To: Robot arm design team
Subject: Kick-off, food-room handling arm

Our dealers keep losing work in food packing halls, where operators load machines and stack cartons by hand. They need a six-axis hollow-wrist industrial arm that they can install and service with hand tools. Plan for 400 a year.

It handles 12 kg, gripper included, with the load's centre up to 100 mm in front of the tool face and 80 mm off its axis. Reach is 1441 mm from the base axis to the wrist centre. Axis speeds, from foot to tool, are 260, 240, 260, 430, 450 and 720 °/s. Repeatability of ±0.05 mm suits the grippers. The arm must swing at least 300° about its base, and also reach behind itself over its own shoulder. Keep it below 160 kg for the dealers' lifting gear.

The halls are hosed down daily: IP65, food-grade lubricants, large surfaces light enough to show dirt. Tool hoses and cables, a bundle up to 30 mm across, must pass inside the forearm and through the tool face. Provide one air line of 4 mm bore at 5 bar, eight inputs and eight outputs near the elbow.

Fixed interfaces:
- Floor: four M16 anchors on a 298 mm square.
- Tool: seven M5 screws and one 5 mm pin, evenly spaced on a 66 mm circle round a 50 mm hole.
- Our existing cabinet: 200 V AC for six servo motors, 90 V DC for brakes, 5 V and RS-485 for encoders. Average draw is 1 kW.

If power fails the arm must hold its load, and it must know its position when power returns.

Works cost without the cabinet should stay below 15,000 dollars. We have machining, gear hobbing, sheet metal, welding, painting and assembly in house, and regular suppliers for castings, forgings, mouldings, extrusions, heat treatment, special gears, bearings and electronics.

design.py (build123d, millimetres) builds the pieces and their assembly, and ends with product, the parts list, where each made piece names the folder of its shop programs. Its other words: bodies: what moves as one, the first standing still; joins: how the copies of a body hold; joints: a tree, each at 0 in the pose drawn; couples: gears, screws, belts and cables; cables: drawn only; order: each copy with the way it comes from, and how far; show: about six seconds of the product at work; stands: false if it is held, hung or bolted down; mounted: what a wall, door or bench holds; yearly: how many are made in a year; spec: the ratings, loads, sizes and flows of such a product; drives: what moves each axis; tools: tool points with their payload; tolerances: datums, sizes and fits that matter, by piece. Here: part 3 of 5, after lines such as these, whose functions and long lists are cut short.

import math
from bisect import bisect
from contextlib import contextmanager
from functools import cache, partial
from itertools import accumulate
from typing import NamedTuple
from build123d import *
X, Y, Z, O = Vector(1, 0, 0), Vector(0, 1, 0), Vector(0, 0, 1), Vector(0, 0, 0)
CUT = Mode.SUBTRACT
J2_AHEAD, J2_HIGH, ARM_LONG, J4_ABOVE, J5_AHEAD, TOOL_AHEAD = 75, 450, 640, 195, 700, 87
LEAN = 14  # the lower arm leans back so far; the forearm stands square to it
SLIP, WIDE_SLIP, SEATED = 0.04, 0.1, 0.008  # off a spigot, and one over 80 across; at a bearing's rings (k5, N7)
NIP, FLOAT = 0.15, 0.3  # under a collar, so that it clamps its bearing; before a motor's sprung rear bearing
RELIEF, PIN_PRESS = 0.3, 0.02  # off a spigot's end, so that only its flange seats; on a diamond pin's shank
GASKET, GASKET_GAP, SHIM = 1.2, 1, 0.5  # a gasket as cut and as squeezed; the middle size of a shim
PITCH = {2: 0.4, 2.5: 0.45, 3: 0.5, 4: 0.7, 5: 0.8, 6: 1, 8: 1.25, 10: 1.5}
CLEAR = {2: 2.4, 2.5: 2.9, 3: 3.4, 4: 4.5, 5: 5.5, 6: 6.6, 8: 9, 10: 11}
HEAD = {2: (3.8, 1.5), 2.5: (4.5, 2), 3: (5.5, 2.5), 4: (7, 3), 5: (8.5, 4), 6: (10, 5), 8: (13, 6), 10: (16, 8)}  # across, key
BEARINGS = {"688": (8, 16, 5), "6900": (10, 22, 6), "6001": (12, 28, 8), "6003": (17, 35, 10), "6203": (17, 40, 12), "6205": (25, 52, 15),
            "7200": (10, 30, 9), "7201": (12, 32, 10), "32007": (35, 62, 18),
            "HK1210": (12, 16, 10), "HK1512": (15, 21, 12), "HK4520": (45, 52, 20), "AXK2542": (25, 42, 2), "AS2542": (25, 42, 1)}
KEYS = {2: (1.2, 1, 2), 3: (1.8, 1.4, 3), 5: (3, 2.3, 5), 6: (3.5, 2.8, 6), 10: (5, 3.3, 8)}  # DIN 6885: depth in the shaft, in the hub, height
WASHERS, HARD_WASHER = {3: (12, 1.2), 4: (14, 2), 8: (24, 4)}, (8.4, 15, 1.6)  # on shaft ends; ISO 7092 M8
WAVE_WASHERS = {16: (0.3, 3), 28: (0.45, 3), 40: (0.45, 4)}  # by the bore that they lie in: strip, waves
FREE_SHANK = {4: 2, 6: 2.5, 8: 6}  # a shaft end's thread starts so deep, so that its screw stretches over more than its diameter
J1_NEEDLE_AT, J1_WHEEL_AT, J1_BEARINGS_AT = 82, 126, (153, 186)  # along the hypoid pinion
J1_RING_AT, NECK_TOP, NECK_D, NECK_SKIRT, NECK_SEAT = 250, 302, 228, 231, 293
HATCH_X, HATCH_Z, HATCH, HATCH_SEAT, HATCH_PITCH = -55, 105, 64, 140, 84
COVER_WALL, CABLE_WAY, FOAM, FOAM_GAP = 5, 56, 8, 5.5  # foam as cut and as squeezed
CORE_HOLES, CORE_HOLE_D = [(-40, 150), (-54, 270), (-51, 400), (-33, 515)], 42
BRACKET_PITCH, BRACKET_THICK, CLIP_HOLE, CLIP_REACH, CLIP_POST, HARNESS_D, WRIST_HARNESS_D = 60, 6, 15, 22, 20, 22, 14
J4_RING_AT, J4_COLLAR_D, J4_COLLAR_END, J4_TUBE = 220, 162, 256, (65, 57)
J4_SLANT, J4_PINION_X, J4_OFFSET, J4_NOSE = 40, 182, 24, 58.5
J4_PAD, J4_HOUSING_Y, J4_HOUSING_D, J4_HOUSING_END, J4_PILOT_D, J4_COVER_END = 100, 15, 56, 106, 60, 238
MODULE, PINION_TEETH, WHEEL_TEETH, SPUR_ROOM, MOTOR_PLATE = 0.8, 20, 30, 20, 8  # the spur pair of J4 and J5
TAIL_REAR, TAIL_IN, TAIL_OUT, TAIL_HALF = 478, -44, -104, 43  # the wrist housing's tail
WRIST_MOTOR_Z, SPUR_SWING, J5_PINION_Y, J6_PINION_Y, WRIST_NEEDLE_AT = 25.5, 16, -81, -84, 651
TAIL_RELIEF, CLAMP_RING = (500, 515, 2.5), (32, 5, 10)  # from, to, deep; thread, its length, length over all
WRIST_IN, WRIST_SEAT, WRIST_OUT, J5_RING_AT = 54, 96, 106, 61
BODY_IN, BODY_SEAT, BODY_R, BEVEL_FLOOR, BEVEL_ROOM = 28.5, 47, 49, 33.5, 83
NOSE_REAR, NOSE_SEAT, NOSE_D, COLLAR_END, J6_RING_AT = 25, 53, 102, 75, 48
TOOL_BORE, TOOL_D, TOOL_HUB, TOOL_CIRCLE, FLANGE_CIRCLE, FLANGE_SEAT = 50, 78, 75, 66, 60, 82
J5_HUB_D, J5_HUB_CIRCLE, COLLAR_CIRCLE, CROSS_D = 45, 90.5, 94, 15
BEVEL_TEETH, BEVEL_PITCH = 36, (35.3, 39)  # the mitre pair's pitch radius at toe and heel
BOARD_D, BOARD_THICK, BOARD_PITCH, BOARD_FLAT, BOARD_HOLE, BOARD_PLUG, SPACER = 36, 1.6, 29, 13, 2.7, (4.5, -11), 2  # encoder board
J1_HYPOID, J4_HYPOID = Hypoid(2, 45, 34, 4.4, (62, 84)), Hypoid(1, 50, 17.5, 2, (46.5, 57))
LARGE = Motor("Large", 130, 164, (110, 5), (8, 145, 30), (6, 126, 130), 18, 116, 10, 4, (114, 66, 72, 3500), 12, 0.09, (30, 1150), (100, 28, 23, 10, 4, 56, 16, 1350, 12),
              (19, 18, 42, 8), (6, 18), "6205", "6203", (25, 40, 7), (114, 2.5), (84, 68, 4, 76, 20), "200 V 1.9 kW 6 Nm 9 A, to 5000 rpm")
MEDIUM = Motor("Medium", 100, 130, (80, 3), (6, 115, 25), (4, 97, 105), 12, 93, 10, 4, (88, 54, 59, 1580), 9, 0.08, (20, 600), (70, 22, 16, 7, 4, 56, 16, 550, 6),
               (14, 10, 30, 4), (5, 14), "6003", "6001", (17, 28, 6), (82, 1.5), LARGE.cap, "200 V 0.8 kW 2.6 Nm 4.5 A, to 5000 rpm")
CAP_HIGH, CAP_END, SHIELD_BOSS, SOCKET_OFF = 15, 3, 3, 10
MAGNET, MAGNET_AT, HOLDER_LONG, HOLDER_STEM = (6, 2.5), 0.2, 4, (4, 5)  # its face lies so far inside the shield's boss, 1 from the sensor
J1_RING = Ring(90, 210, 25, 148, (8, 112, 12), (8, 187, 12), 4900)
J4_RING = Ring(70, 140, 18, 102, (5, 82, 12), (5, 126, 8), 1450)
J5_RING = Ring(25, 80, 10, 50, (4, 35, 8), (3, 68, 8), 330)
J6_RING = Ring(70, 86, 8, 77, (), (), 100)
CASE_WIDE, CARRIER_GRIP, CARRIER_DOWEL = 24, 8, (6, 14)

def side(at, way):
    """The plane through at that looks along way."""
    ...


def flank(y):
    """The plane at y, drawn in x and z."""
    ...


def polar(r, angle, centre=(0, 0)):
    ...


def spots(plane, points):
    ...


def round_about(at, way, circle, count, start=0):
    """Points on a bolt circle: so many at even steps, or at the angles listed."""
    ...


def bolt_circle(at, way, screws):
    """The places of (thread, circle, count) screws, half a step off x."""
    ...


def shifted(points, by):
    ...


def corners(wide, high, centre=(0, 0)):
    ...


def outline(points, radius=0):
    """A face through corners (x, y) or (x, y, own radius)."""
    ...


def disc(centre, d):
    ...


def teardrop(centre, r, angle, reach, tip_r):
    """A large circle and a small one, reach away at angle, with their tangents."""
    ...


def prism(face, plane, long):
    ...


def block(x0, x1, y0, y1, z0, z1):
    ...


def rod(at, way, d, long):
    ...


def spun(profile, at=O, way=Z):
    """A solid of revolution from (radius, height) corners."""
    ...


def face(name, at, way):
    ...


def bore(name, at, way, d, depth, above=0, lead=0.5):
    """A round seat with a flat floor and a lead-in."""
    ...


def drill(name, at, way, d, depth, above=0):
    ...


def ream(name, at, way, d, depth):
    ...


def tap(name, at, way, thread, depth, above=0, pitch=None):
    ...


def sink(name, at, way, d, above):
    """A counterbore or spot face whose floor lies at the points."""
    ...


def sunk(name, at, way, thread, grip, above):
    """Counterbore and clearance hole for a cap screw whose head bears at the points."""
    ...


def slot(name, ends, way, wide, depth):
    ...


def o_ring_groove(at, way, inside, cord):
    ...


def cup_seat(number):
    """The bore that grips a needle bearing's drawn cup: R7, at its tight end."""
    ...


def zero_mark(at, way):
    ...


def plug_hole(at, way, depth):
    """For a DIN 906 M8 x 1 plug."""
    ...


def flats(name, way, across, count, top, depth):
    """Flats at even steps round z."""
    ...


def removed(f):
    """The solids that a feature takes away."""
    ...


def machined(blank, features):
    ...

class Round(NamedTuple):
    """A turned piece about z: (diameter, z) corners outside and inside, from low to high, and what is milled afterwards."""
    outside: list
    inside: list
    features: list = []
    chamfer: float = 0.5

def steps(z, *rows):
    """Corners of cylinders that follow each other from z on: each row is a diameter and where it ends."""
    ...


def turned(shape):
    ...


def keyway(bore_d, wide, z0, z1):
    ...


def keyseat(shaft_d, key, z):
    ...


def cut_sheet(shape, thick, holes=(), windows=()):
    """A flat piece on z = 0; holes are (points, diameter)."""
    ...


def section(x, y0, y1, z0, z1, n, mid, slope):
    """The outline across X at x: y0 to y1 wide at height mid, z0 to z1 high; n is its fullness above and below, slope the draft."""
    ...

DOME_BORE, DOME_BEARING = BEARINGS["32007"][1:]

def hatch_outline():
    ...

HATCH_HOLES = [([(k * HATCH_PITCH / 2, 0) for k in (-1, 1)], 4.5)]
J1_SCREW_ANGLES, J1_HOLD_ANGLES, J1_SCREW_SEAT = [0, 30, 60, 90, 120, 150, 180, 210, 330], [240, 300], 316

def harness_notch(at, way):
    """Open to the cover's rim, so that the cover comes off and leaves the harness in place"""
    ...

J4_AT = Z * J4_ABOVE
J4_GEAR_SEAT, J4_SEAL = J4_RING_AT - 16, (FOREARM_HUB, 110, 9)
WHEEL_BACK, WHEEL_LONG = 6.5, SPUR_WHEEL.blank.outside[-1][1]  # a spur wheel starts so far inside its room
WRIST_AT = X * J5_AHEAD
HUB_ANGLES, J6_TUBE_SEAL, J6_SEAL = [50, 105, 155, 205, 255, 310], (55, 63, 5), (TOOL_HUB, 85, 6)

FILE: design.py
HUB_SEAT, COLLAR_SEAT, J5_RING_TOP, J6_RING_TOP = BODY_SEAT + 2.7, COLLAR_END - 7, J5_RING_AT + J5_RING.wide, J6_RING_AT + J6_RING.wide
BODY_PLUG_AT = 41  # oil in and oil out of the mitre gears' room, between the collar's screws
BODY_PLUGS = [(X * BODY_PLUG_AT + way * NOSE_D / 2, way) for way in spots(Plane.YZ, [polar(1, a) for a in (60, -60)])]


@cache
def wrist_body_casting():
    with BuildPart() as body:
        add(spun([(0, BODY_IN), (BODY_R - 4, BODY_IN), (BODY_R, BODY_IN + 4), (BODY_R, BODY_SEAT), (0, BODY_SEAT)], O, -Y))
        add(spun([(0, NOSE_REAR), (NOSE_D / 2 - 6, NOSE_REAR), (NOSE_D / 2, NOSE_REAR + 6), (NOSE_D / 2, NOSE_SEAT), (0, NOSE_SEAT)], O, X))
        add(rod(Y * -BODY_SEAT, -Y, 2 * BODY_R + 2, 10), mode=CUT)
    return body.part


WRIST_BODY_FEATURES = [
    face("hub seat", Y * -BODY_SEAT, -Y), bore("room for the driving bevel", Y * -BODY_SEAT, -Y, BEVEL_ROOM, BODY_SEAT - BEVEL_FLOOR),
    tap("hub", round_about(Y * -BODY_SEAT, -Y, J5_HUB_CIRCLE, HUB_ANGLES), -Y, 3, 8.3),
    face("collar seat", X * NOSE_SEAT, X), bore("J6 bearing seat", X * NOSE_SEAT, X, J6_RING.seat, NOSE_SEAT - J6_RING_AT),
    bore("room for the driven bevel", X * J6_RING_AT, X, BEVEL_ROOM - 1, J6_RING_AT - BEVEL_FLOOR, lead=0),
    bore("seal seat", X * BEVEL_FLOOR, X, J6_TUBE_SEAL[1], J6_TUBE_SEAL[2]),
    bore("cable way", X * (BEVEL_FLOOR - J6_TUBE_SEAL[2]), X, 56.5, 4, lead=0), tap("collar", round_about(X * NOSE_SEAT, X, COLLAR_CIRCLE, 6, 30), X, 3, 7)]
WRIST_BODY_HOLES = [plug_hole(at, way, 13) for at, way in BODY_PLUGS] + [zero_mark((0, 5 - BODY_SEAT, BODY_R), Z)]


def make_wrist_body():
    """An angle that hangs on one side of J5 and holds the bevel pair of J6."""
    return machined(wrist_body_casting(), WRIST_BODY_FEATURES + WRIST_BODY_HOLES)


HUB_FACE, HUB_END = BODY_SEAT - 2, J5_RING_TOP + 3
THRUST_BORE, THRUST_D, THRUST_WIDE = BEARINGS["AXK2542"]
THRUST_RACE = HUB_FACE - SHIM - BEARINGS["AS2542"][2]  # the axial needles run between this washer's face and the driving bevel's back
HUB_NOSE, CROSS_CUP = HUB_FACE - 3, BEARINGS["HK1512"][2]  # the nose centres their cage
J5_HUB = Round(steps(HUB_NOSE, (THRUST_BORE - WIDE_SLIP, HUB_FACE), (BEVEL_ROOM - SLIP, BODY_SEAT), (2 * BODY_R, WRIST_IN - 1), (J5_HUB_D, J5_RING_AT),
                     (J5_RING.bore - SLIP / 2, HUB_END)),
               steps(HUB_NOSE, (cup_seat("HK1512"), HUB_NOSE + CROSS_CUP), (CROSS_D + 2, HUB_END - CROSS_CUP), (cup_seat("HK1512"), HUB_END)),
               [*sunk("screws", round_about(Z * HUB_SEAT, Z, J5_HUB_CIRCLE, HUB_ANGLES), Z, 3, HUB_SEAT - BODY_SEAT, 4),
                tap("J5 ring gear", round_about(Z * J5_RING_AT, Z, *J5_RING.inner[1:]), Z, 4, 8.2)], 0.3)
J6_COLLAR = Round([(NOSE_D, NOSE_SEAT + GASKET_GAP), (NOSE_D, COLLAR_END - 5), (NOSE_D - 8, COLLAR_END)],
                  steps(NOSE_SEAT + GASKET_GAP, (J6_RING.seat, J6_RING_TOP), (80, COLLAR_END - J6_SEAL[2]), (J6_SEAL[1], COLLAR_END)),
                  sunk("screws", round_about(Z * COLLAR_SEAT, Z, COLLAR_CIRCLE, 6, 30), Z, 3, COLLAR_SEAT - NOSE_SEAT - GASKET_GAP, 8)
                  + [drill("zero mark", [Vector(45, 0, COLLAR_END)], Z, 2, 0.8)], 0.3)  # faces the flange's dowel hole
FLANGE_SCREWS = round_about(Z * FLANGE_SEAT, Z, FLANGE_CIRCLE, 8, 22.5)
TOOL_FLANGE = Round(steps(J6_RING_TOP, (TOOL_HUB, COLLAR_END + 2), (TOOL_D, TOOL_AHEAD)),
                    steps(J6_RING_TOP, (J6_RING.bore, J6_RING_TOP + 2.2), (TOOL_BORE, TOOL_AHEAD)), [
    *(slot("room for a screw's head", [a, b], Z, 8, TOOL_AHEAD - FLANGE_SEAT)
      for a, b in zip(round_about(Z * TOOL_AHEAD, Z, FLANGE_CIRCLE, 8, 22.5), round_about(Z * TOOL_AHEAD, Z, TOOL_D + 2, 8, 22.5))),
    drill("screws", FLANGE_SCREWS, Z, 4.5, FLANGE_SEAT - J6_RING_TOP - 2),
    tap("tool", round_about(Z * TOOL_AHEAD, Z, TOOL_CIRCLE, [45, 90, 135, 180, 225, 270, 315]), Z, 5, 8),
    ream("tool dowel", round_about(Z * TOOL_AHEAD, Z, TOOL_CIRCLE, [0]), Z, 5, 7)])


def make_j5_hub():
    """Joins the wrist body to the J5 bearing, and carries the cross shaft of J6"""
    return turned(J5_HUB)


def make_j6_collar():
    return turned(J6_COLLAR)


def make_j6_gasket():
    return cut_sheet(disc((0, 0), NOSE_D - 0.4), GASKET, [([polar(COLLAR_CIRCLE / 2, 30 + 60 * k) for k in range(6)], 3.2), ([(0, 0)], J6_RING.outside + 0.4)])


def make_tool_flange():
    return turned(TOOL_FLANGE)


# ================================================================ servo motors
TIE_ANGLES, BRAKE_ANGLES, STUB, LEAD_WAY = [22.5, 112.5, 202.5, 292.5], [45, 225], 8, -15.5
HOLDER_SEAT = MAGNET_AT + 0.5 + HOLDER_LONG  # the shaft ends so far inside the shield's boss
MAGNET_HOLDER = Round(steps(-HOLDER_LONG, (STUB, 0), (HOLDER_STEM[0] - SLIP, HOLDER_STEM[1])), [],
                      [sink("magnet seat", [Z * (MAGNET[1] - 0.5 - HOLDER_LONG)], -Z, MAGNET[0] + 0.1, MAGNET[1])], 0.2)


def inner_ring_d(bearing):
    d, outside, _ = BEARINGS[bearing]
    return d + 0.32 * (outside - d)


def spigot_for(bore_d):
    return bore_d - (WIDE_SLIP if bore_d > 80 else SLIP)


def motor_levels(m):
    """z of the front bearing's back, the stator's back, the shield's inner face and its outer face."""
    front = -m.flange - m.spigot
    return front, front - 2 - m.stator[2], -m.flange - m.frame + m.spigot, -m.flange - m.frame - m.shield


def flange_shape(m, tapped=False):
    front, (_, seat, wide) = motor_levels(m)[0], BEARINGS[m.front]
    bolts = round_about(O, Z, m.bolts[1], 4, 45)
    holes = tap("bolts", bolts, Z, m.bolts[0], m.flange + 2.5) if tapped else drill("bolt holes", bolts, Z, CLEAR[m.bolts[0]], m.flange + 0.2)
    return Round(steps(front, (spigot_for(m.stator[0]), -m.flange), (m.corners, 0), (spigot_for(m.pilot[0]), m.pilot[1])),
                 steps(front, (seat - SEATED, front + wide), (round(inner_ring_d(m.front) + 1.5), m.pilot[1] - m.seal[2]), (m.seal[1], m.pilot[1])),
                 [flats("square", Z, m.square, 4, 0.1, m.flange + 0.2), o_ring_groove(O, Z, *m.o_ring), holes,
                  tap("tie screws", round_about(Z * -m.flange, Z, m.ties[1], TIE_ANGLES), -Z, m.ties[0],
                      m.ties[2] - m.frame - m.shield + m.ties[0] + 1.6 * PITCH[m.ties[0]])], 0.3)


def frame_section(m):
    """The extruded section: eight sides, four ports for the tie screws and the ports' diameter."""
    return [polar(m.square / 2 / math.cos(math.pi / 8), 22.5 + 45 * k) for k in range(8)], [polar(m.ties[1] / 2, a) for a in TIE_ANGLES], CLEAR[m.ties[0]] + 0.2


def power_socket_at(m):
    return Vector(-m.square / 2, 0, motor_levels(m)[1] - 14)


def stator_pin_at(m):
    return Vector(-m.square / 2, 0, motor_levels(m)[1] + m.stator[2] / 2)


def frame_shape(m):
    rear = -m.flange - m.frame
    wall = (m.square - m.stator[0]) / 2
    holes = [] if m.compact else [tap("power socket", [power_socket_at(m)], -X, 20, wall + 6, pitch=1.5), ream("stator pin", [stator_pin_at(m)], -X, 4, wall + 0.5)]
    return Round(steps(rear, (m.corners, -m.flange)), steps(rear, (m.stator[0] - 2, motor_levels(m)[1] + m.ends), (m.stator[0], -m.flange)), holes, 0.8 if m is MEDIUM else 0.3)


def shield_shape(m):
    (_, _, inner, outer), (_, seat, wide), thread = motor_levels(m), BEARINGS[m.rear], m.brake[4]
    top = outer - SHIELD_BOSS
    return Round(steps(top, (m.cap[1] - 0.1, outer), (math.ceil(m.square * 1.083), outer + m.shield), (spigot_for(m.stator[0] - 2), inner)),
                 steps(top, (STUB + 2, inner - wide - 1), (seat + SEATED, inner)),
                 [flats("eight sides", -Z, m.square, 8, -outer + 0.1, m.shield + 0.2),
                  *sunk("tie screws", round_about(Z * (outer + m.ties[0]), Z, m.ties[1], TIE_ANGLES), -Z, m.ties[0], m.shield - m.ties[0], m.ties[0] + SHIELD_BOSS + 1),
                  *sunk("brake screws", round_about(Z * (top + thread + 1), Z, m.brake[5], BRAKE_ANGLES), -Z, thread, inner - top - thread - 1, thread + 2),
                  tap("board", round_about(Z * top, Z, BOARD_PITCH, 2), -Z, 2.5, 6 if m is LARGE else 5.3),
                  tap("cap", round_about(Z * outer, Z, m.cap[3], 2, 90), -Z, m.cap[2], 7 if m.compact else 6.2),
                  *([drill("lead way", [Vector(0, LEAD_WAY, top)], -Z, 5, inner - top + 0.2)] if m.compact else [])], 0.3)


def shaft_shape(m):
    front, _, inner, outer = motor_levels(m)
    (rear_d, _, rear_wide), end, (d, shoulder, tip, thread) = BEARINGS[m.rear], outer - SHIELD_BOSS + HOLDER_SEAT, m.shaft
    stub = [(STUB, inner - FLOAT - rear_wide)] if rear_d > STUB and inner - FLOAT - rear_wide > end + 1 else []
    return Round(steps(end, *stub, (rear_d + SEATED, inner - FLOAT), (m.brake[2] - SLIP, inner + m.brake[1] + 1),
                       (m.rotor[0] - SLIP, front - 2 - m.ends), (math.floor(inner_ring_d(m.front) * 2) / 2, front),
                       (BEARINGS[m.front][0] + SEATED, shoulder), (d - 0.02, tip - 0.5)), [],
                 [keyseat(d, m.key, (shoulder + tip) / 2), slot("flat for the brake", [Vector(m.brake[2] / 2, y, inner + m.brake[1] / 2 - FLOAT) for y in (-6, 6)],
                                                                X, m.brake[1] + 2 * FLOAT, m.brake[2] / 2 - m.brake[3]),
                  *([sink("free shank of the end screw", [Z * (tip - 0.5 - FREE_SHANK[thread])], Z, CLEAR[thread], FREE_SHANK[thread] + 0.2)] if m is LARGE else []),
                  tap("end screw", [Z * (tip - 0.5)], Z, thread, 2.2 * thread + 2), sink("holder seat", [Z * (end + HOLDER_STEM[1] + 0.5)], -Z, HOLDER_STEM[0], HOLDER_STEM[1] + 0.7)], 0.3)


def cap_sockets(m):
    return [Vector(k * SOCKET_OFF, 0, CAP_HIGH) for k in ((1, -1) if m.compact else (1,))]


def cap_shape(m):
    return Round(steps(0, (m.cap[0], CAP_HIGH)), steps(0, (m.cap[1], CAP_HIGH - CAP_END), (0, CAP_HIGH)),
                 [drill("screws", round_about(Z * CAP_HIGH, Z, m.cap[3], 2, 90), Z, CLEAR[m.cap[2]], CAP_HIGH + 0.2),
                  tap("sockets", cap_sockets(m), Z, 12, CAP_END + 2, pitch=1)])


def make_motor_flange(m, tapped=False):
    return turned(flange_shape(m, tapped))


def make_motor_frame(m):
    points, ports, port_d = frame_section(m)
    with BuildPart() as frame:
        add(turned(frame_shape(m)))
        with BuildSketch():
            Polygon(*points, align=None)
            with Locations(*ports):
                Circle(port_d / 2, mode=CUT)
        extrude(amount=-2 * m.frame, mode=Mode.INTERSECT)
    return frame.part


def make_motor_shield(m):
    return turned(shield_shape(m))


def make_motor_shaft(m):
    return turned(shaft_shape(m))


def make_magnet_holder():
    """Brass keeps the encoder's magnet 2 mm off the steel shaft: about 50 mT reach the sensor, which needs 35 to 70."""
    return turned(MAGNET_HOLDER)


def make_encoder_cap(m):
    return turned(cap_shape(m))


def board_outline():
    return (disc((0, 0), BOARD_D) - outline(corners(BOARD_D, BOARD_D, (0, BOARD_FLAT + BOARD_D / 2)))).faces()[0]


def make_encoder_board():
    """Its angle sensor lies underneath, over the magnet; two latches on top count turns on the battery; it talks RS-485."""
    return cut_sheet(board_outline(), BOARD_THICK, [([(k * BOARD_PITCH / 2, 0) for k in (-1, 1)], BOARD_HOLE)])


# ================================================================ bought parts, to their catalogue sizes
def less(solid, *tools):
    with BuildPart() as piece:
        add(solid)
        add(list(tools), mode=CUT)
    return piece.part


def holes_at(points, way, d, depth):
    return [rod(p, -way, d, depth) for p in points]


def threads_at(points, way, d, depth, pitch=None, male=False):
    return [{"male": male, "d": d, "pitch": pitch or PITCH[d], "from": list(p), "to": list(p - way * depth)} for p in points]


def make_screw(thread, length):
    head, key = HEAD[thread]
    r, tip, edge = thread / 2, min(0.12 * thread, 0.6), 0.09 * thread
    with BuildPart() as screw:
        add(spun([(0, -length), (r - tip, -length), (r, tip - length), (r, 0), (head / 2, 0), (head / 2, thread - edge), (head / 2 - edge, thread), (0, thread)]))
        with BuildSketch(Plane.XY.offset(thread)):
            RegularPolygon(key / 2, 6, major_radius=False)
        extrude(amount=-0.55 * thread, mode=CUT)
    return screw.part


def make_sleeve(inside, outside, long, chamfer=0):
    return turned(Round(steps(0, (outside, long)), steps(0, (inside, long)), [], chamfer))


def make_diamond_pin(d, long):
    """Its round shank (p6) is pressed in; the head (g6) bears on two lands across y, and is free along x."""
    land, tip, shank, r = d / 6, d / 3, long / 2 - 0.5, (d + PIN_PRESS) / 2
    with BuildPart() as pin:
        add(spun([(0, 0), (d / 2 - 0.5, 0), (r, 0.5), (r, shank), (d / 2 - 0.3, shank), (d / 2 - 0.3, long / 2),
                  (d / 2 - 0.005, long / 2), (d / 2 - 0.005, long - 0.5), (d / 2 - 0.5, long), (0, long)]))
        with BuildSketch(Plane.XY.offset(shank)):
            Circle(d)
            Polygon((tip, 0), (land, d / 2), (0, d), (-land, d / 2), (-tip, 0), (-land, -d / 2), (0, -d), (land, -d / 2), align=None, mode=CUT)
        extrude(amount=long, mode=CUT)
    return pin.part


def make_taper_plug():
    with BuildPart() as plug:
        add(spun([(0, -8), (3.4, -8), (4, -7.4), (4, 0), (0, 0)]))
        with BuildSketch():
            RegularPolygon(2, 6, major_radius=False)
        extrude(amount=-4, mode=CUT)
    return plug.part


def make_clamp_ring():
    """Its nose bears on a bearing's outer ring; a pin spanner turns it."""
    thread, threaded, long = CLAMP_RING
    ring = turned(Round(steps(0, (thread, threaded), (BEARINGS["7200"][1] - 0.5, long)), steps(0, (23, long)), [], 0.3))
    return less(ring, *holes_at(round_about(O, Z, 27.5, 4), -Z, 2.5, 3))

def make_wave_washer(seat):
    """Free, it stands higher than its gap of 0.7 by the thickness of its strip."""
    thick, waves = WAVE_WASHERS[seat]
    crests = [Vector(seat * (k / waves - 0.5), 0.35 - 0.35 * (-1) ** k) for k in range(waves + 1)]
    under, over = (Edge.make_spline(shifted(crests, Y * up), [X] * len(crests)) for up in (0, thick))
    strip = Face(Wire([under, Edge.make_line(under @ 1, over @ 1), over, Edge.make_line(over @ 0, under @ 0)]))
    with BuildPart() as washer:
        add(prism(strip, flank(seat), 2 * seat))
        add(make_sleeve(0.82 * seat, seat - 0.4, 3).translate(-Z), mode=Mode.INTERSECT)
    return washer.part


def make_earth_lug():
    return cut_sheet(teardrop((0, 0), 5, 90, 14, 2.5), 1, [([(0, 0)], 5.3)])


def make_key(wide, long):
    with BuildPart() as key:
        with BuildSketch(Plane.YZ):
            SlotOverall(long, wide, rotation=90)
        extrude(amount=KEYS[wide][2])
    return key.part


def make_bearing_ring(bearing, outer):
    d, outside, wide = BEARINGS[bearing]
    return make_sleeve(inner_ring_d(bearing) + 0.6, outside, wide, 0.3) if outer else make_sleeve(d, inner_ring_d(bearing), wide)


def make_lip_seal(d, outside, wide):
    r, big, thin = d / 2, outside / 2, (outside - d) / 7
    return spun([(r + 0.4, 0), (big, 0), (big, wide), (big - thin, wide), (big - thin, thin), (r + 1.4 * thin, thin),
                 (r + thin, wide - 0.5), (r + 0.3, wide - 0.5), (r - 0.15, 0.7 * wide)])


def make_o_ring(inside, cord):
    return Solid.make_torus((inside + cord) / 2, cord / 2)


def make_roller_ring(ring, outer):
    r, mid, vee = ring.split / 2 + (0.05 if outer else 0), ring.wide / 2, min(ring.wide / 4, (ring.outside - ring.split) / 6)
    race = [(r, 0), (r, mid - vee), (r + vee, mid), (r, mid + vee), (r, ring.wide)]
    far, pattern, top = (ring.outside if outer else ring.bore) / 2, ring.outer if outer else ring.inner, Z * ring.wide
    solid = spun([*race, (far, ring.wide), (far, 0)])
    if not pattern:
        return solid
    thread, circle, count = pattern
    points = round_about(top, Z, circle, count, 180 / count if outer else 0)
    if ring is J1_RING and not outer:
        held = round_about(top, Z, circle, J1_HOLD_ANGLES)
        return less(solid, *holes_at(round_about(top, Z, circle, J1_SCREW_ANGLES) + held, Z, 9, ring.wide), *holes_at(held, Z, 14, 8.5),
                    *holes_at(round_about(top, Z, circle, [270]), Z, 8.02, ring.wide))
    return less(solid, *holes_at(points, Z, CLEAR[thread], ring.wide), *(holes_at(points, Z, 6, 3.5) if ring is J5_RING and outer else []))


def make_reducer_case(unit):
    (spigot, deep), r, (thread, _, count, _) = unit.spigot, unit.carrier / 2 + 3, unit.case_screws
    pilot = unit.input / 5 - 0.8  # steadies the input gear's tip
    with BuildPart() as case:
        add(spun([(spigot / 2 - 0.02, -deep), (spigot / 2 - 0.02, 0), (unit.outside / 2, 0), (unit.outside / 2, CASE_WIDE),
                  (r, CASE_WIDE), (r, 14), (r - 4, 12), (r - 4, -6), (r, -8), (r, -deep)]))
        add(spun([(0, 4 - deep), (pilot, 4 - deep), (pilot, -deep - 0.5), (r, -deep - 0.5), (r, -deep),
                  (spigot / 2 - 4.7, -deep), (spigot / 2 - 4.7, -deep - 2.5), (0, -deep - 2.5)]))
        add(holes_at(round_about(Z * -deep, Z, r * 1.2, 6), Z, 14, 3), mode=CUT)  # oil passes the back plate
        with BuildSketch(Plane.XY.offset(-5)):  # ring pins
            with PolarLocations(r - 4, 30):
                Circle(2)
        extrude(amount=16)
        with BuildSketch(Plane.XY.offset(5)):
            with PolarLocations(unit.outside / 2 + 3, count):
                Circle(5.5)
        extrude(amount=CASE_WIDE - 10, mode=CUT)
        add(holes_at(bolt_circle(Z * CASE_WIDE, Z, unit.case_screws), Z, CLEAR[thread], CASE_WIDE), mode=CUT)
    return case.part


def carrier_holes(unit):
    return bolt_circle(Z * unit.face, Z, unit.carrier_screws)


def carrier_dowels(unit):
    return round_about(Z * unit.face, Z, unit.carrier_screws[1], 1)


def make_reducer_carrier(unit):
    """The carrier with its two main bearings' races, its two lobed discs and its three crank gears."""
    deep, r, gear, pilot = unit.spigot[1], unit.carrier / 2 + 2.95, unit.input * 0.34, unit.carrier / 2 - 0.02
    way = unit.input / 2 + 1.5
    with BuildPart() as carrier:
        add(spun([(gear + 1, -deep), (r, -deep), (r, -8.05), (r - 3.9, -6.1), (r - 6.3, -6.1), (r - 6.3, 2.5), (r - 14, 2.5),
                  (r - 14, 3.5), (r - 6.3, 3.5), (r - 6.3, 12.1), (r - 3.9, 12.1), (r, 14.05),
                  (r, CASE_WIDE + 2), (pilot, CASE_WIDE + 2), (pilot, unit.face), (way, unit.face), (way, 4), (gear + 1, 4)]))
        with BuildSketch(Plane.XY.offset(-deep)):
            Circle(r - 5)
            with PolarLocations((r - 6 + gear) / 2, 3):
                Circle((r - 8 - gear) / 2, mode=CUT)
        extrude(amount=5, mode=CUT)
        add(holes_at(carrier_holes(unit), Z, 8, 19), mode=CUT)
        add(holes_at(carrier_dowels(unit), Z, CARRIER_DOWEL[0] + 0.02, CARRIER_DOWEL[1] / 2 + 0.5), mode=CUT)
    return carrier.part


def make_input_gear(unit, m):
    d, shoulder, tip, thread = m.shaft
    end, radius = unit.motor_face + unit.spigot[1] - 1, unit.input * 0.34
    with BuildPart() as gear:
        add(turned(Round(steps(shoulder, (unit.input, tip + 8), (2 * radius, end)), steps(shoulder, (d, tip), (CLEAR[thread], tip + 8), (HEAD[thread][0] + 1, end)))))
        add(keyway(d, m.key[0], shoulder - 1, tip - 1), mode=CUT)
        with BuildSketch(Plane.XY.offset(end)):
            with PolarLocations(radius, 14):
                Rectangle(radius / 2.2, radius / 5)
        extrude(amount=-9, mode=CUT)
    return gear.part


class Mesh:
    """A hypoid pair at work. The ring gear turns about its z; the pinion's thread runs along its own z over span, and the ring's teeth point along way."""
    PLAY = 0.05  # as drawn; the shim under the ring gear takes it up

    def __init__(self, pair, ring, pinion, span, way):
        self.pair, self.span, self.way, plane = pair, span, way, Plane(ring.frame.inverse() * pinion.frame)
        middle, toward = plane.from_local_coords((0, 0, sum(span) / 2)), Z * -way
        across = plane.z_dir.cross(toward)
        self.level, self.tips = middle.Z, middle.Z - way * pair.reach
        self.along, self.across, self.start = ((v.X, v.Y) for v in (plane.z_dir, across, plane.from_local_coords((0, 0, span[0]))))
        self.facing = math.atan2(toward.dot(plane.y_dir), toward.dot(plane.x_dir))
        # The lead follows from how fast the ring's teeth pass along the pinion and across it.
        speed = Z.cross(middle)
        self.ratio = math.copysign(pair.teeth / pair.starts, speed.dot(across))
        self.lead = 2 * math.pi * speed.dot(plane.z_dir) / (speed.dot(across) / ((pair.head - pair.depth) / 2) - self.ratio)
        self.offset, self.behind = middle.dot(across), math.copysign(1, middle.dot(plane.z_dir))

    @property
    def section(self):
        """The thread's section: how far its centre lies off the axis, and its half axes."""
        r, depth = self.pair.head / 2, self.pair.depth
        return (0, r, r - depth) if self.pair.starts == 2 else (depth / 2, r - depth / 2, r - depth / 2)

    def head(self):
        off, long, short = self.section
        edge = Wire.make_circle(long, Plane((off, 0, 0))) if off else Wire.make_ellipse(long, short)
        low, high = self.span
        return Solid.extrude_linear_with_rotation(Face(edge).translate((0, 0, low)), (0, 0, low), (0, 0, high - low), 360 * (high - low) / self.lead)

    def crossing(self, radius, aside):
        """Where a circle on the ring passes so far beside the pinion's axis: the angle on the ring, and the thread's twist there."""
        run = self.behind * math.sqrt(radius ** 2 - (self.offset + aside) ** 2)
        x, y = (run * a + (self.offset + aside) * b for a, b in zip(self.along, self.across))
        return math.atan2(y, x), 2 * math.pi * sum((p - q) * a for p, q, a in zip((x, y), self.start, self.along)) / self.lead - self.facing

    def swept(self, radius, angle):
        """How far the thread reaches from its axis toward this place on the ring, as the two roll through."""
        (off, long, short), most, reached = self.section, 0.85 * math.sqrt((self.pair.head / 2) ** 2 - self.pair.reach ** 2) + 0.5, 0
        for aside in (most * k / 30 for k in range(-30, 31) if abs(self.offset + most * k / 30) < radius):
            at, twist = self.crossing(radius, aside)
            c, s = (f(twist + self.ratio * math.remainder(at - angle, 2 * math.pi)) for f in (math.cos, math.sin))
            u, v, du, dv = (aside * s - off) / (long + self.PLAY), aside * c / (short + self.PLAY), c / (long + self.PLAY), -s / (short + self.PLAY)
            a, b = du * du + dv * dv, u * du + v * dv
            if (square := b * b - a * (u * u + v * v - 1)) > 0:
                reached = max(reached, (math.sqrt(square) - b) / a)
        return reached

    def gaps(self):
        """The gaps between the ring gear's teeth, as the pinion's thread generates them."""
        (inner, outer), sections = self.pair.band, []
        for radius in (inner - 0.5 + (outer - inner + 1) * k / 8 for k in range(9)):
            at, twist = self.crossing(radius, 0)
            angle, half = at + twist / self.ratio, 0.46 * math.pi * 2 * radius / self.pair.teeth
            point = lambda u, h: Vector(radius, u, self.level - self.way * h).rotate(Axis.Z, math.degrees(angle))
            flanks = [point(u, max(self.swept(math.hypot(radius, u), angle + math.atan2(u, radius)), self.pair.reach - self.pair.depth / 2))
                      for u in (half * k / 6 for k in range(-6, 7))]
            mouth = [flanks[-1], *(point(u, self.pair.reach - self.pair.depth) for u in (half, -half)), flanks[0]]
            sections.append(Wire([Edge.make_spline(flanks, parameters=list(range(13))), *(Edge.make_line(a, b) for a, b in zip(mouth, mouth[1:]))]))
        gap = Solid.make_loft(sections)
        return [gap.rotate(Axis.Z, 360 * k / self.pair.teeth) for k in range(self.pair.teeth)]


J1_GEAR_BACK, J4_GEAR_BACK, J5_GEAR_BACK = J1_RING_AT - SHIM, J4_RING_AT - SHIM, J5_RING_TOP + SHIM
J1_GEAR_HOLES = round_about(Z * J1_GEAR_BACK, Z, J1_RING.inner[1], J1_SCREW_ANGLES + J1_HOLD_ANGLES)
J1_THREAD, J1_NUT_AT = (38, 77), J1_BEARINGS_AT[1] + DOME_BEARING
J1_KEY, WHEEL_KEY = (10, 20), (3, 8)


def make_j1_ring_gear(mesh):
    inner, outer = mesh.pair.band
    blank = turned(Round(steps(mesh.tips, (2 * outer, J1_RING_AT - 12), (146, J1_GEAR_BACK), (J1_RING.bore - 0.02, J1_RING_AT + 6)),
                         steps(mesh.tips, (2 * inner, 226), (70, J1_RING_AT + 6)), [], 0))
    return less(blank, *mesh.gaps(), *holes_at(J1_GEAR_HOLES, Z, 8, 19))


def make_j1_hypoid_pinion(mesh):
    """Its neck keeps the thread's full diameter and flares to the journal."""
    journal = BEARINGS["HK4520"][0]
    with BuildPart() as pinion:
        add(turned(Round([(mesh.pair.head + 0.2, mesh.span[1]), *steps(J1_NEEDLE_AT, (journal, J1_WHEEL_AT), (35, J1_NUT_AT + 11))], [])))
        add(mesh.head(), clean=False)
        add(removed(keyseat(35, J1_KEY, J1_WHEEL_AT + 12)), mode=CUT, clean=False)
    return pinion.part


def make_locknut():
    nut = turned(Round(steps(0, (43, 1), (52, 9)), steps(0, (35, 9))))
    return less(nut, *(block(24, 27, -2.5, 2.5, 0, 9).rotate(Axis.Z, 90 * k) for k in range(4)))


def make_j4_ring_gear(mesh):
    inner, outer = mesh.pair.band
    blank = turned(Round(steps(mesh.tips, (2 * outer, J4_RING_AT - 6), (100, J4_GEAR_BACK), (J4_RING.bore - 0.02, J4_RING_AT + 7)),
                         steps(mesh.tips, (2 * inner, J4_GEAR_SEAT), (J4_TUBE[0] + SLIP, J4_RING_AT - 4), (J4_TUBE[1], J4_RING_AT + 7)), [], 0))
    return less(blank, *mesh.gaps(), *holes_at(round_about(Z * J4_GEAR_BACK, Z, *J4_RING.inner[1:]), Z, 5.5, J4_GEAR_BACK - J4_GEAR_SEAT))


def make_hypoid_pinion(rows, mesh):
    """z = 0 is the outer face of the spur wheel that it carries."""
    with BuildPart() as pinion:
        add(turned(Round(steps(0.5, (9.98, WHEEL_LONG), *rows), steps(0.5, (CLEAR[4], 0.5 + FREE_SHANK[4]), (4, 12), (0, rows[-1][1])), [], 0)))
        add(mesh.head(), clean=False)
        add(removed(keyseat(10, WHEEL_KEY, WHEEL_LONG / 2)), mode=CUT, clean=False)
    return pinion.part


# Along the pinions of J4 and of the wrist: where their bearings start, and their threads.
J4_NOSE_BEARING = J4_HOUSING_END - WHEEL_BACK - J4_NOSE - BEARINGS["7201"][2]
J4_THREAD = (J4_NOSE_BEARING + 11.5, J4_NOSE_BEARING + 32.5)
WRIST_RING, WRIST_NEEDLE = SPUR_ROOM - WHEEL_BACK, WRIST_NEEDLE_AT - TAIL_REAR - WHEEL_BACK
WRIST_BEARINGS = [WRIST_RING + CLAMP_RING[2] + k * BEARINGS["7200"][2] for k in range(3)]
WRIST_THREAD = (WRIST_NEEDLE + 13, WRIST_NEEDLE + 31)
make_j4_hypoid_pinion = partial(make_hypoid_pinion, [(10, J4_NOSE_BEARING + 0.5), (12, J4_NOSE_BEARING + BEARINGS["7201"][2]), (J4_HYPOID.head + 0.2, J4_THREAD[0])])
make_wrist_hypoid_pinion = partial(make_hypoid_pinion, [(10, WRIST_BEARINGS[2]), (14, WRIST_NEEDLE - 4), (12, WRIST_THREAD[0])])
SPLINE_AT, CROSS_END, CROSS_WEB, SPLINE_ROOT = HUB_END + 1.6, 89, 3.5, 13.4
J5_GEAR_WEB = 3.4  # reaches to just under the pinion's thread
J5_GEAR_SCREWS = round_about(Z * (J5_GEAR_BACK + J5_GEAR_WEB), Z, *J5_RING.inner[1:])


def make_j5_ring_gear(mesh):
    """Its back is flat, and the shim holds it off the bearing's outer ring."""
    inner, outer = mesh.pair.band
    blank = turned(Round(steps(J5_GEAR_BACK, (2 * outer, mesh.tips)), steps(J5_GEAR_BACK, (J5_RING.bore, J5_GEAR_BACK + J5_GEAR_WEB), (2 * inner, mesh.tips)), [], 0))
    return less(blank, *mesh.gaps(), *holes_at(J5_GEAR_SCREWS, Z, 4.5, J5_GEAR_WEB))


def spline_gaps(tight=0):
    return [block(SPLINE_ROOT / 2 - tight, CROSS_D, -1 - tight, 1 + tight, SPLINE_AT, CROSS_END + SHIM).rotate(Axis.Z, 30 * k) for k in range(12)]


def make_j6_ring_gear(mesh):
    """It is pressed onto the cross shaft's spline, so that the two have no play, down to a shim on the shaft's end."""
    (inner, outer), web = mesh.pair.band, CROSS_END + SHIM + CROSS_WEB
    hub = spun([(0, SPLINE_AT), (11, SPLINE_AT), (11, CROSS_END + 1), (inner, CROSS_END + 2), (inner, mesh.tips),
                (outer, mesh.tips), (outer, web + 3), (8, web + 3), (8, web), (0, web)])
    return less(hub, *mesh.gaps(), rod(Z * HUB_END, Z, CROSS_D, CROSS_END + SHIM - HUB_END).cut(*spline_gaps(0.01)), rod(Z * HUB_END, Z, CLEAR[6], 30))


def on_back_cone(r, h):
    """The (radius, z) that lies h modules over a mitre gear's pitch cone, where that has radius r."""
    rise = h * 2 * r / BEVEL_TEETH / math.sqrt(2)
    return r + rise, r - rise


def bevel_gaps(turn):
    """Involute flanks of 20 degrees on the back cone, running to the apex."""
    pitch = BEVEL_TEETH / math.sqrt(2)  # the back cone's radius, in modules
    roll = lambda r: math.tan(a := math.acos(pitch * math.cos(math.radians(20)) / r)) - a
    half = lambda h: (pitch + h) * ((math.pi / 4 + 0.01) / pitch + roll(pitch + h) - roll(pitch))

    def section(r):
        left, right = ([Vector(x, hand * half(h) * 2 * r / BEVEL_TEETH, z) for h in (-1.25, 0, 1.2) for x, z in [on_back_cone(r, h)]] for hand in (-1, 1))
        return Wire([Edge.make_three_point_arc(*left), Edge.make_line(left[2], right[2]), Edge.make_three_point_arc(*right[::-1]), Edge.make_line(right[0], left[0])])

    gap = Solid.make_loft([section(BEVEL_PITCH[0] - 1), section(BEVEL_PITCH[1] + 1)], ruled=True)
    return [gap.rotate(Axis.Z, turn + 360 * k / BEVEL_TEETH) for k in range(BEVEL_TEETH)]


BEVEL_RIM = [on_back_cone(r, h) for r, h in zip(sorted(2 * BEVEL_PITCH), (-1.7, 1, 1, -1.7))]
BEVEL_BACK, BEVEL_WEB, DRIVEN_BACK = THRUST_RACE - THRUST_WIDE, 6, J6_RING_AT - SHIM


def make_driving_bevel():
    """It is one piece with the cross shaft, and the recess in its back is ground as a raceway."""
    r, recess, front = CROSS_D / 2, THRUST_D / 2 + 1, BEVEL_BACK - BEVEL_WEB
    blank = spun([(0, front), (recess + 2, front), (recess + 4, BEVEL_RIM[0][1]), *BEVEL_RIM,
                  (33, HUB_FACE - 1), (recess, HUB_FACE - 1), (recess, BEVEL_BACK), (r, BEVEL_BACK),
                  (r, CROSS_END), (3, CROSS_END), (3, CROSS_END - 14), (0, CROSS_END - 14)])
    return less(blank, *bevel_gaps(0), *spline_gaps(), rod(Z * CROSS_END, -Z, CLEAR[6], FREE_SHANK[6]))


DRIVEN_BEVEL_HOLES = round_about(Z * (J6_RING_TOP + 2), Z, FLANGE_CIRCLE, 8, 22.5)


def make_driven_bevel():
    r, tube = J6_RING.bore / 2, J6_TUBE_SEAL[0] / 2
    blank = spun([(TOOL_BORE / 2, NOSE_REAR + 1), (tube, NOSE_REAR + 1), (tube, BEVEL_RIM[0][1]), *BEVEL_RIM,
                  (r + 2.5, 44), (r + 2.5, DRIVEN_BACK), (r, DRIVEN_BACK), (r, J6_RING_TOP + 2), (TOOL_BORE / 2, J6_RING_TOP + 2)])
    return less(blank, *bevel_gaps(180 / BEVEL_TEETH), *holes_at(DRIVEN_BEVEL_HOLES, Z, 4, 9))


def make_stator(m):
    """A slotted stack between two rings of end turns. It is shrunk into the heated frame; the large ones are pinned as well."""
    (outside, gap, long, _), back = m.stator, motor_levels(m)[1]
    stack = turned(Round(steps(back, (outside - 6, back + m.ends), (outside + m.shrink, back + long - m.ends), (outside - 6, back + long)),
                         steps(back, (gap + 4, back + m.ends), (gap, back + long - m.ends), (gap + 4, back + long)), [], 0))
    pin_hole = [] if m.compact else [rod(stator_pin_at(m), X, 4.04, (m.square - outside) / 2 + 2.2)]
    return less(stack, *(block(0, gap / 2 + 1.5, -gap / 40, gap / 40, back, back + long).rotate(Axis.Z, 30 * k) for k in range(12)), *pin_hole)


def make_rotor(m):
    """Eight magnets on a steel hub."""
    (_, gap, long, _), back = m.stator, motor_levels(m)[1]
    hub = make_sleeve(m.rotor[0], gap - (0.8 if m.compact else 1.2), long - 2 * m.ends).translate((0, 0, back + m.ends))
    return less(hub, *(block(0.42 * gap, gap, -gap / 30, gap / 30, back, back + long).rotate(Axis.Z, 45 * k) for k in range(8)))


def brake_holes(m):
    return round_about(O, Z, m.brake[5], BRAKE_ANGLES)


def make_brake_body(m):
    """Coil, armature and end plate; z = 0 lies on the shield."""
    d, long, seat, _, thread = m.brake[:5]
    near, gap = seat / 2 + 3.5, 0.7 * long
    body = spun([(near - 1.5, 0), (d / 2, 0), (d / 2, long), (near, long), (near, gap + 2.3), (0.33 * d, gap + 2.3),
                 (0.33 * d, gap), (near, gap), (near, 2), (near - 1.5, 2)])
    return less(body, *holes_at(brake_holes(m), -Z, thread, 0.55 * long), block(-d, d, -d, -0.37 * d, 0, long))


def make_brake_disc(m):
    d, long, seat, flat = m.brake[:4]
    gap, hub = 0.7 * long, seat / 2 + 3
    body = spun([(0, gap - 4), (hub, gap - 4), (hub, gap + 0.15), (0.32 * d, gap + 0.15), (0.32 * d, gap + 2.15), (hub, gap + 2.15), (hub, gap + 3), (0, gap + 3)])
    lead_in = spun([(0, gap + 1), (flat - 0.5, gap + 1), (seat / 2 + 0.8, gap + 3), (0, gap + 3)])
    return less(body, rod(O, Z, seat, long).cut(block(flat + 0.03, seat, -seat, seat, 0, long)), lead_in)


class Socket(NamedTuple):
    """A round, keyed socket that screws into a wall."""
    name: str
    thread: float
    pitch: float
    long: float
    collar: float  # across flats
    nose: float  # the thread that the plug screws onto
    body: float  # of the plug
    rating: str


ENCODER_SOCKET = Socket("Encoder", 12, 1, 4, 14, 10, 15, "8 poles, 30 V 2 A")
SMALL_SOCKET = Socket("Small motor", 12, 1, 4, 14, 10, 15, "5 poles and a leading earth contact that is bonded to the shell, 250 V 8 A")
LARGE_SOCKET = Socket("Large motor", 20, 1.5, 6, 24, 17, 24, "5 poles and a leading earth contact that is bonded to the shell, 630 V 30 A")
TOOL_SOCKET = Socket("Tool", 18, 1, 4, 21, 16, 19, "24 poles, 32 V 1 A")


def make_socket(size):
    _, thread, _, long, collar, nose, *_ = size
    with BuildPart() as socket:
        add(spun([(0, -long), (thread / 2, -long), (thread / 2, 0), (nose / 2, 0), (nose / 2, 9), (nose / 2 - 1.2, 9), (nose / 2 - 1.2, 4), (0, 4)]))
        with BuildSketch():
            RegularPolygon(collar / 2, 6, major_radius=False)
        extrude(amount=3)
        add(block(nose / 2 - 2, nose / 2 - 1, -0.7, 0.7, 4, 8))  # its key
    return socket.part


def plug_outlet(size, angled):
    return (Vector(size.body, 0, size.body / 2 + 5), X) if angled else (Z * 28, Z)


def make_plug(size, angled):
    nose, body, (tip, way) = size.nose, size.body, plug_outlet(size, angled)
    with BuildPart() as plug:
        add(rod(Z * 3, Z, body, body))
        add(rod(tip, -way, 0.6 * body, body))
        add(rod(Z * 3, Z, nose, 6.1), mode=CUT)
    return plug.part


def make_socket_cap():
    r, big = TOOL_SOCKET.nose / 2, TOOL_SOCKET.body / 2
    return spun([(r, 3), (big, 3), (big, 11), (big - 1, 12), (0, 12), (0, 9.1), (r, 9.1)])


def panel_flange(size):
    return outline(corners(*(max(hole + 10, window + 8) for hole, window in zip(size.holes, size.window))), 4)


def make_panel_gasket(size):
    return cut_sheet(panel_flange(size), GASKET, [(corners(*size.holes), 4.5)], [outline(corners(*size.window), 2)])


def make_panel_socket(size):
    """A rectangular multi-pin socket; z = 0 lies on the plate, and its flange on a gasket."""
    grown = lambda sizes, by, radius: outline(corners(sizes[0] + by, sizes[1] + by), radius)
    with BuildPart() as socket:
        add(cut_sheet(panel_flange(size), 4, [(corners(*size.holes), 4.5)]).translate(Z * GASKET_GAP))
        add(prism(grown(size.window, -2, 3), Plane.XY.offset(-14), 38))
        add(prism(grown(size.window, -7, 2), Plane.XY.offset(10), 20), mode=CUT)
        with BuildSketch(Plane.XY.offset(10)):
            with GridLocations(size.window[0] / 8, 6, 6, 4):
                Circle(1.2)
        extrude(amount=9)
    return socket.part


def make_air_fitting():
    return less(make_socket(ENCODER_SOCKET), rod(Z * -4, Z, 4, 13))


def make_grommet(hole, way, wall):
    return spun([(way / 2, -wall - 3), (hole / 2 - 0.5, -wall - 3), (hole / 2 + 1.2, -wall - 1), (hole / 2 + 1.2, -wall), (hole / 2 + 0.1, -wall),
                 (hole / 2 + 0.1, 0), (hole / 2 + 2.5, 0), (hole / 2 + 2.5, 2.5), (way / 2, 2.5)])


def make_cable_entry(at, way, seat):
    """Slit, so that it closes round the lines; it fills a cover's notch down to the gasket. Drawn where it lies."""
    layer = lambda top, wide, deep: removed(harness_notch(at + way * (top - 0.2), way)._replace(d=wide, depth=deep - 0.2))
    with BuildPart() as entry:
        for top, wide, deep in ((2.5, 37, 2.5), (0, 32.2, COVER_WALL), (-COVER_WALL, 35, 2)):
            add(layer(top, wide, deep))
        add(rod(at + way * 3, -way, HARNESS_D - 0.4, 12), mode=CUT)
        split(bisect_by=flank(seat), keep=Keep.BOTTOM)
    return entry.part


def make_core_plug():
    r = CORE_HOLE_D / 2
    return spun([(0, 1.5), (r + 1.5, 1.5), (r + 1.5, 0), (r - 0.3, 0), *(p for z in (-1.5, -3.5, -5.5) for p in ((r - 0.3, z), (r + 0.6, z), (r - 0.3, z - 1.5))),
                 (r - 3, -7), (r - 3, -1), (0, -1)])


def make_clip(d):
    """A cushioned pipe clip, drawn tight on the sleeve; z = 0 lies on its seat."""
    with BuildPart() as clip:
        add(cut_sheet(outline([(-7, -6), (7, -6), (7, CLIP_REACH - d / 2), (-7, CLIP_REACH - d / 2)], 2), 2, [([(0, 0)], 5.5)]))
        add(rod((-7, CLIP_REACH, 1), X, d + 6, 14))
        add(rod((-7, CLIP_REACH, 1), X, d - 0.4, 14), mode=CUT)
    return clip.part


CELL, CELL_SPOTS = (26.2, 50), corners(28, 28)


def make_battery_holder():
    with BuildPart() as holder:
        add(cut_sheet(hatch_outline(), 2, HATCH_HOLES))
        add(prism(outline(corners(HATCH - 4, HATCH - 4), 10), Plane.XY, -CELL[1] - 1))
        add(holes_at(spots(Plane.XY.offset(2), CELL_SPOTS), Z, CELL[0] + 0.3, CELL[1] + 0.1), mode=CUT)
    return holder.part


def make_contact_plate():
    return cut_sheet(hatch_outline(), 2, HATCH_HOLES)


def make_cell():
    return spun([(0, 0), (CELL[0] / 2, 0), (CELL[0] / 2, CELL[1] - 1.5), (3.5, CELL[1] - 1.5), (3.5, CELL[1]), (0, CELL[1])])


# ================================================================ the pieces
WHITE, BLACK, DARK = "#efefe9 paint", "#141414 paint", "blackened steel"
CAST_AL, BAR_AL, STAINLESS = "aluminium A356", "aluminium 6061-T6", "stainless steel 304"
GEAR_STEEL, ALLOY_STEEL, RACE_STEEL = "case-hardening steel 16MnCr5", "alloy steel 42CrMo4", "bearing steel 100Cr6"
PIECES, MAKERS = {}, {}


def made(name, make, material, finish):
    PIECES[name], MAKERS[name] = {"folder": name.lower().replace(" ", "_"), "material": material, "finish": finish}, make
    return name


def bought(name, make, sold_as, material=None, finish=None, **words):
    PIECES[name], MAKERS[name] = {"bought": sold_as, **({"material": material} if material else {}), **({"finish": finish} if finish else {}), **words}, make
    return name


def gasket(name, make):
    return made(name, make, "rubber NBR", "black rubber")


def screw(thread, length, sealing=False):
    """Class 12.9, zinc flake coated to ISO 10683, which brings no hydrogen into the steel. A sealing screw shuts a hole against oil or water."""
    if sealing:
        return bought(f"Sealing screw M{thread}x{length}", partial(make_screw, thread, length),
                      f"sealing cap screw M{thread} x {length}, class 12.9, zinc flake coated, with an O-ring under its head",
                      ALLOY_STEEL, "zinc steel", threads=threads_at([O], Z, thread, length, male=True))
    return bought(f"Screw M{thread}x{length}", partial(make_screw, thread, length), f"ISO4762 M{thread}x{length}", ALLOY_STEEL, "zinc steel")


def through_bolt(thread, length):
    """Longer than ISO 4762 runs in its size, with a short thread."""
    return bought(f"Through bolt M{thread}x{length}", partial(make_screw, thread, length), f"motor through bolt M{thread} x {length}, socket head, class 10.9",
                  ALLOY_STEEL, "zinc steel", threads=threads_at([Z * (6 * thread - length)], Z, thread, 6 * thread, male=True))


def dowel(d, long):
    return bought(f"Dowel {d}x{long}", partial(make_sleeve, 0, d, long, 0.5), f"ISO2338 {d}x{long}")


def diamond_pin(d, long):
    """Clocks a piece that a spigot or a round dowel has centred; its x points at that centre."""
    return bought(f"Diamond pin {d}x{long}", partial(make_diamond_pin, d, long), f"diamond dowel pin {d} x {long}, hardened and ground, shank p6", RACE_STEEL, "steel")


LOCATORS = dowel, diamond_pin  # of two pins between two pieces only one is round


def key(wide, long):
    return bought(f"Key {wide}x{long}", partial(make_key, wide, long), f"parallel key DIN 6885 A {wide} x {KEYS[wide][2]} x {long}", "steel C45", "steel")


def washer(thread):
    outside, thick = WASHERS[thread]
    return bought(f"Washer M{thread}", partial(make_sleeve, thread + 0.3, outside, thick), f"hardened flat washer {thread + 0.3} x {outside} x {thick}", "steel C45", "zinc steel")


def shim(inside, outside):
    """Sold in steps of 0.02; the one that sets the mesh is fitted."""
    return bought(f"Shim {inside:g}x{outside:g}", partial(make_sleeve, inside, outside, SHIM), f"precision shim ring {inside:g} x {outside:g}, 0.3 to 0.7 thick", "spring steel", "steel")


def spacer(long):
    return bought(f"Bearing spacer {long:g}", partial(make_sleeve, 10.1, 15, long), f"ground spacer ring 10 x 15 x {long:g}, in steps of 0.01", RACE_STEEL, "steel")


def bearing(number):
    kind = {"72": "40 degree angular contact ball bearing, for pairing,", "32": "tapered roller bearing"}.get(number[:2])
    words = (f"{kind} {number}", RACE_STEEL, "steel") if kind else (f"BEARING {number}",)
    return [bought(f"Bearing {number} {ring} ring", partial(make_bearing_ring, number, ring == "outer"), *words) for ring in ("outer", "inner")]


def needle_bearing(number):
    """Its needles run on the hardened shaft itself."""
    d, outside, wide = BEARINGS[number]
    return bought(f"Needle bearing {number}", partial(make_sleeve, d + SLIP, outside, wide, 0.4), f"drawn cup needle roller bearing {number}", RACE_STEEL, "steel")


def thrust_ring(name, number, kind):
    return bought(f"{name} {number}", partial(make_sleeve, *BEARINGS[number]), f"{kind} {number}", RACE_STEEL, "steel")


def wear_sleeve(d, long):
    """A ground track for a lip seal on a soft hub."""
    return bought(f"Wear sleeve {d}", partial(make_sleeve, d - 0.09, d + 0.6, long), f"shaft wear sleeve for {d} mm, {long} wide", STAINLESS, "stainless steel")


def roller_ring(axis, ring):
    sold_as = f"crossed roller bearing {ring.bore} x {ring.outside} x {ring.wide}, preloaded"
    return [bought(f"{axis} bearing {name} ring", partial(make_roller_ring, ring, name == "outer"), sold_as, RACE_STEEL, "steel", grams=round(ring.grams * share))
            for name, share in (("outer", 0.6), ("inner", 0.4))]


def lip_seal(d, outside, wide):
    return bought(f"Lip seal {d}x{outside}", partial(make_lip_seal, d, outside, wide),
                  f"radial shaft seal DIN 3760 {d} x {outside} x {wide}", "rubber FKM", "black rubber")


def o_ring(inside, cord):
    return bought(f"O ring {inside}x{cord}", partial(make_o_ring, inside, cord), f"ORING {inside}x{cord}", "rubber FKM")


def gear_part(name, make, sold_as, **words):
    return bought(name, make, sold_as, GEAR_STEEL, "steel", **words)

def hypoid_set(axis, pair):
    # The shop has no hypoid generator: each pair comes from a gear cutter, lapped and marked with its mounting distances
    return f"{axis} hypoid gear pair {pair.starts}:{pair.teeth}, hardened and lapped"


def socket(size):
    return bought(f"{size.name} socket", partial(make_socket, size), f"round panel socket, keyed, sealed, {size.rating}", "brass C360", "nickel",
                  threads=threads_at([O], Z, size.thread, size.long, size.pitch, True) + threads_at([Z * 9], Z, size.nose, 6, 1, True))


def plug(size, angled):
    shape = "angled" if angled else "straight"
    return bought(f"{size.name} plug {shape}", partial(make_plug, size, angled), f"{shape} round metal plug, keyed, with its cable, {size.rating}",
                  "brass C360", "nickel", threads=threads_at([Z * 9], Z, size.nose, 6, 1))


def grommet(hole, way, wall):
    return bought(f"Grommet {hole}x{wall}", partial(make_grommet, hole, way, wall), f"split cable grommet {hole} / {way}, with strain relief", "rubber NBR", "black rubber")


def cable_entry(axis, *place):
    return bought(f"J{axis} cable entry", partial(make_cable_entry, *place), f"slit slide-in cable entry 32 / {HARNESS_D}, with strain relief", "rubber NBR", "black rubber")


def clip(d):
    return bought(f"Harness clip {d}", partial(make_clip, d), f"cushioned pipe clip DIN 3016, {d} mm", STAINLESS, "stainless steel", grams=14)


# ================================================================ putting it together
# "glue" is retaining compound on metal seats, and contact adhesive on rubber and foam.
# Screws and nuts go in with threadlocker, and metal faces round an oil room with flange sealant; neither is a join here, and the oil isn't drawn
PLACES, BODIES, JOINS, JOINTS, COUPLES, DRIVES, ORDER, CABLES = {}, {"base": []}, [], [], [], [], [], []
OPEN = [ORDER]
HERE = Location()


def stand(at, way=Z, turn=0):
    return Location(side(at, way)) * Rot(0, 0, turn)


def numbers(v):
    return [round(c, 4) for c in v]


class Site(NamedTuple):
    """A body and a frame on it, in which its pieces are placed."""
    body: str
    frame: Location

    def at(self, place=HERE, body=None):
        return Site(body or self.body, self.frame * place)

    def point(self, p):
        return (self.frame * Pos(Vector(p))).position

    def way(self, v):
        return self.point(v) - self.frame.position

    def facing(self, other, extra=0, body=None):
        """This frame, turned about its z until x points at the other's axis."""
        p = (self.frame.inverse() * other.frame).position
        return self.at(Rot(0, 0, math.degrees(math.atan2(p.Y, p.X)) + extra), body)

    def lay(self, piece, place=HERE):
        PLACES.setdefault(piece, []).append(self.frame * place)
        BODIES.setdefault(self.body, []).append(copy := f"{piece}-{len(PLACES[piece])}")
        return copy

    def step(self, copies, way, travel):
        move = {"path": [numbers(self.way(v)) for v in way]} if isinstance(way, list) else {"from": numbers(self.way(way)), "travel": travel}
        OPEN[-1].append({"put": copies, **(move if OPEN[-1] else {})})

    def put(self, piece, place=HERE, way=Z, travel=60, join=None, to=None):
        copies = [self.lay(piece, p) for p in (place if isinstance(place, list) else [place])]
        self.step(copies, way, travel)
        if join:
            JOINS.extend([copy, to, join] for copy in copies)
        return copies[0]

    def pair(self, pieces, moving, place, way, travel):
        """The fixed and the turning part of one unit."""
        copies = [self.lay(pieces[0], place), self.at(body=moving).lay(pieces[1], place)]
        self.step(copies, way, travel)
        return copies

    def screws(self, thread, length, points, way, extra=12, sealing=False):
        return self.put(screw(thread, length, sealing), [stand(p, way) for p in points], way, length + extra)

    def oil_plugs(self, *holes):
        piece = bought("Oil plug", make_taper_plug, "taper plug DIN 906 M8 x 1, with sealing coat", ALLOY_STEEL, "zinc steel", threads=threads_at([O], Z, 8, 8, 1, True))
        for at, way in holes:
            self.put(piece, stand(at - way * 0.5, way), way, 15)

    def seal(self, size, at, way, to, travel=None, wet_mouth=False):
        """A lip seal pressed into a seat whose mouth is at the point, with its open side toward the oil."""
        return self.put(lip_seal(*size), stand(at - way * size[2], way) if wet_mouth else stand(at, -way), way, travel or size[2] + 15, "press", to)

    def o_ring(self, size, at, way):
        return self.put(o_ring(*size), stand(Vector(at) - way * (size[1] * 0.375), way), way, 25)

    def gasket(self, name, make, place, way, travel=25, join=None, to=None):
        return self.put(gasket(name, make), place * Pos(0, 0, (GASKET_GAP - GASKET) / 2), way, travel, join, to)

    def key(self, size, shaft_d, z):
        return self.put(key(*size), Pos(shaft_d / 2 - KEYS[size[0]][0], 0, z), X, 12)

    def end_screw(self, thread, length, z, way):
        self.put(washer(thread), stand(Z * z, way), way, 20)
        self.screws(thread, length, [Z * z + way * WASHERS[thread][1]], way)

    @contextmanager
    def group(self, name, way, travel=0):
        OPEN.append([])
        yield
        ORDER.append({"group": name, "steps": OPEN.pop()})
        self.step(["@" + name], way, travel)

    def hinge(self, name, on, limits=None):
        JOINTS.append({"name": name, "type": "hinge", "on": on, "moves": self.body, "at": numbers(self.frame.position),
                       "axis": numbers(self.way(Z)), **({"range": limits} if limits else {})})


def couple(follows, drive, ratio, between, unit=False):
    COUPLES.append({"follows": follows, "drive": drive, "ratio": ratio, "between": between, **({"unit": True} if unit else {})})


def pressed(rings, housing, shaft):
    JOINS.extend([[rings[0], housing, "press"], [rings[1], shaft, "press"]])


BASE = Site("base", HERE)
TURRET = BASE.at(body="turret")
ARM = TURRET.at(Pos(J2_AHEAD, 0, J2_HIGH) * Rot(0, -LEAN, 0), "lower arm")
ELBOW = ARM.at(Pos(0, 0, ARM_LONG), "elbow")
FOREARM = ELBOW.at(Pos(J4_AT), "forearm")
WRIST = FOREARM.at(Pos(WRIST_AT), "wrist")
FLANGE = WRIST.at(stand(O, X), "flange")
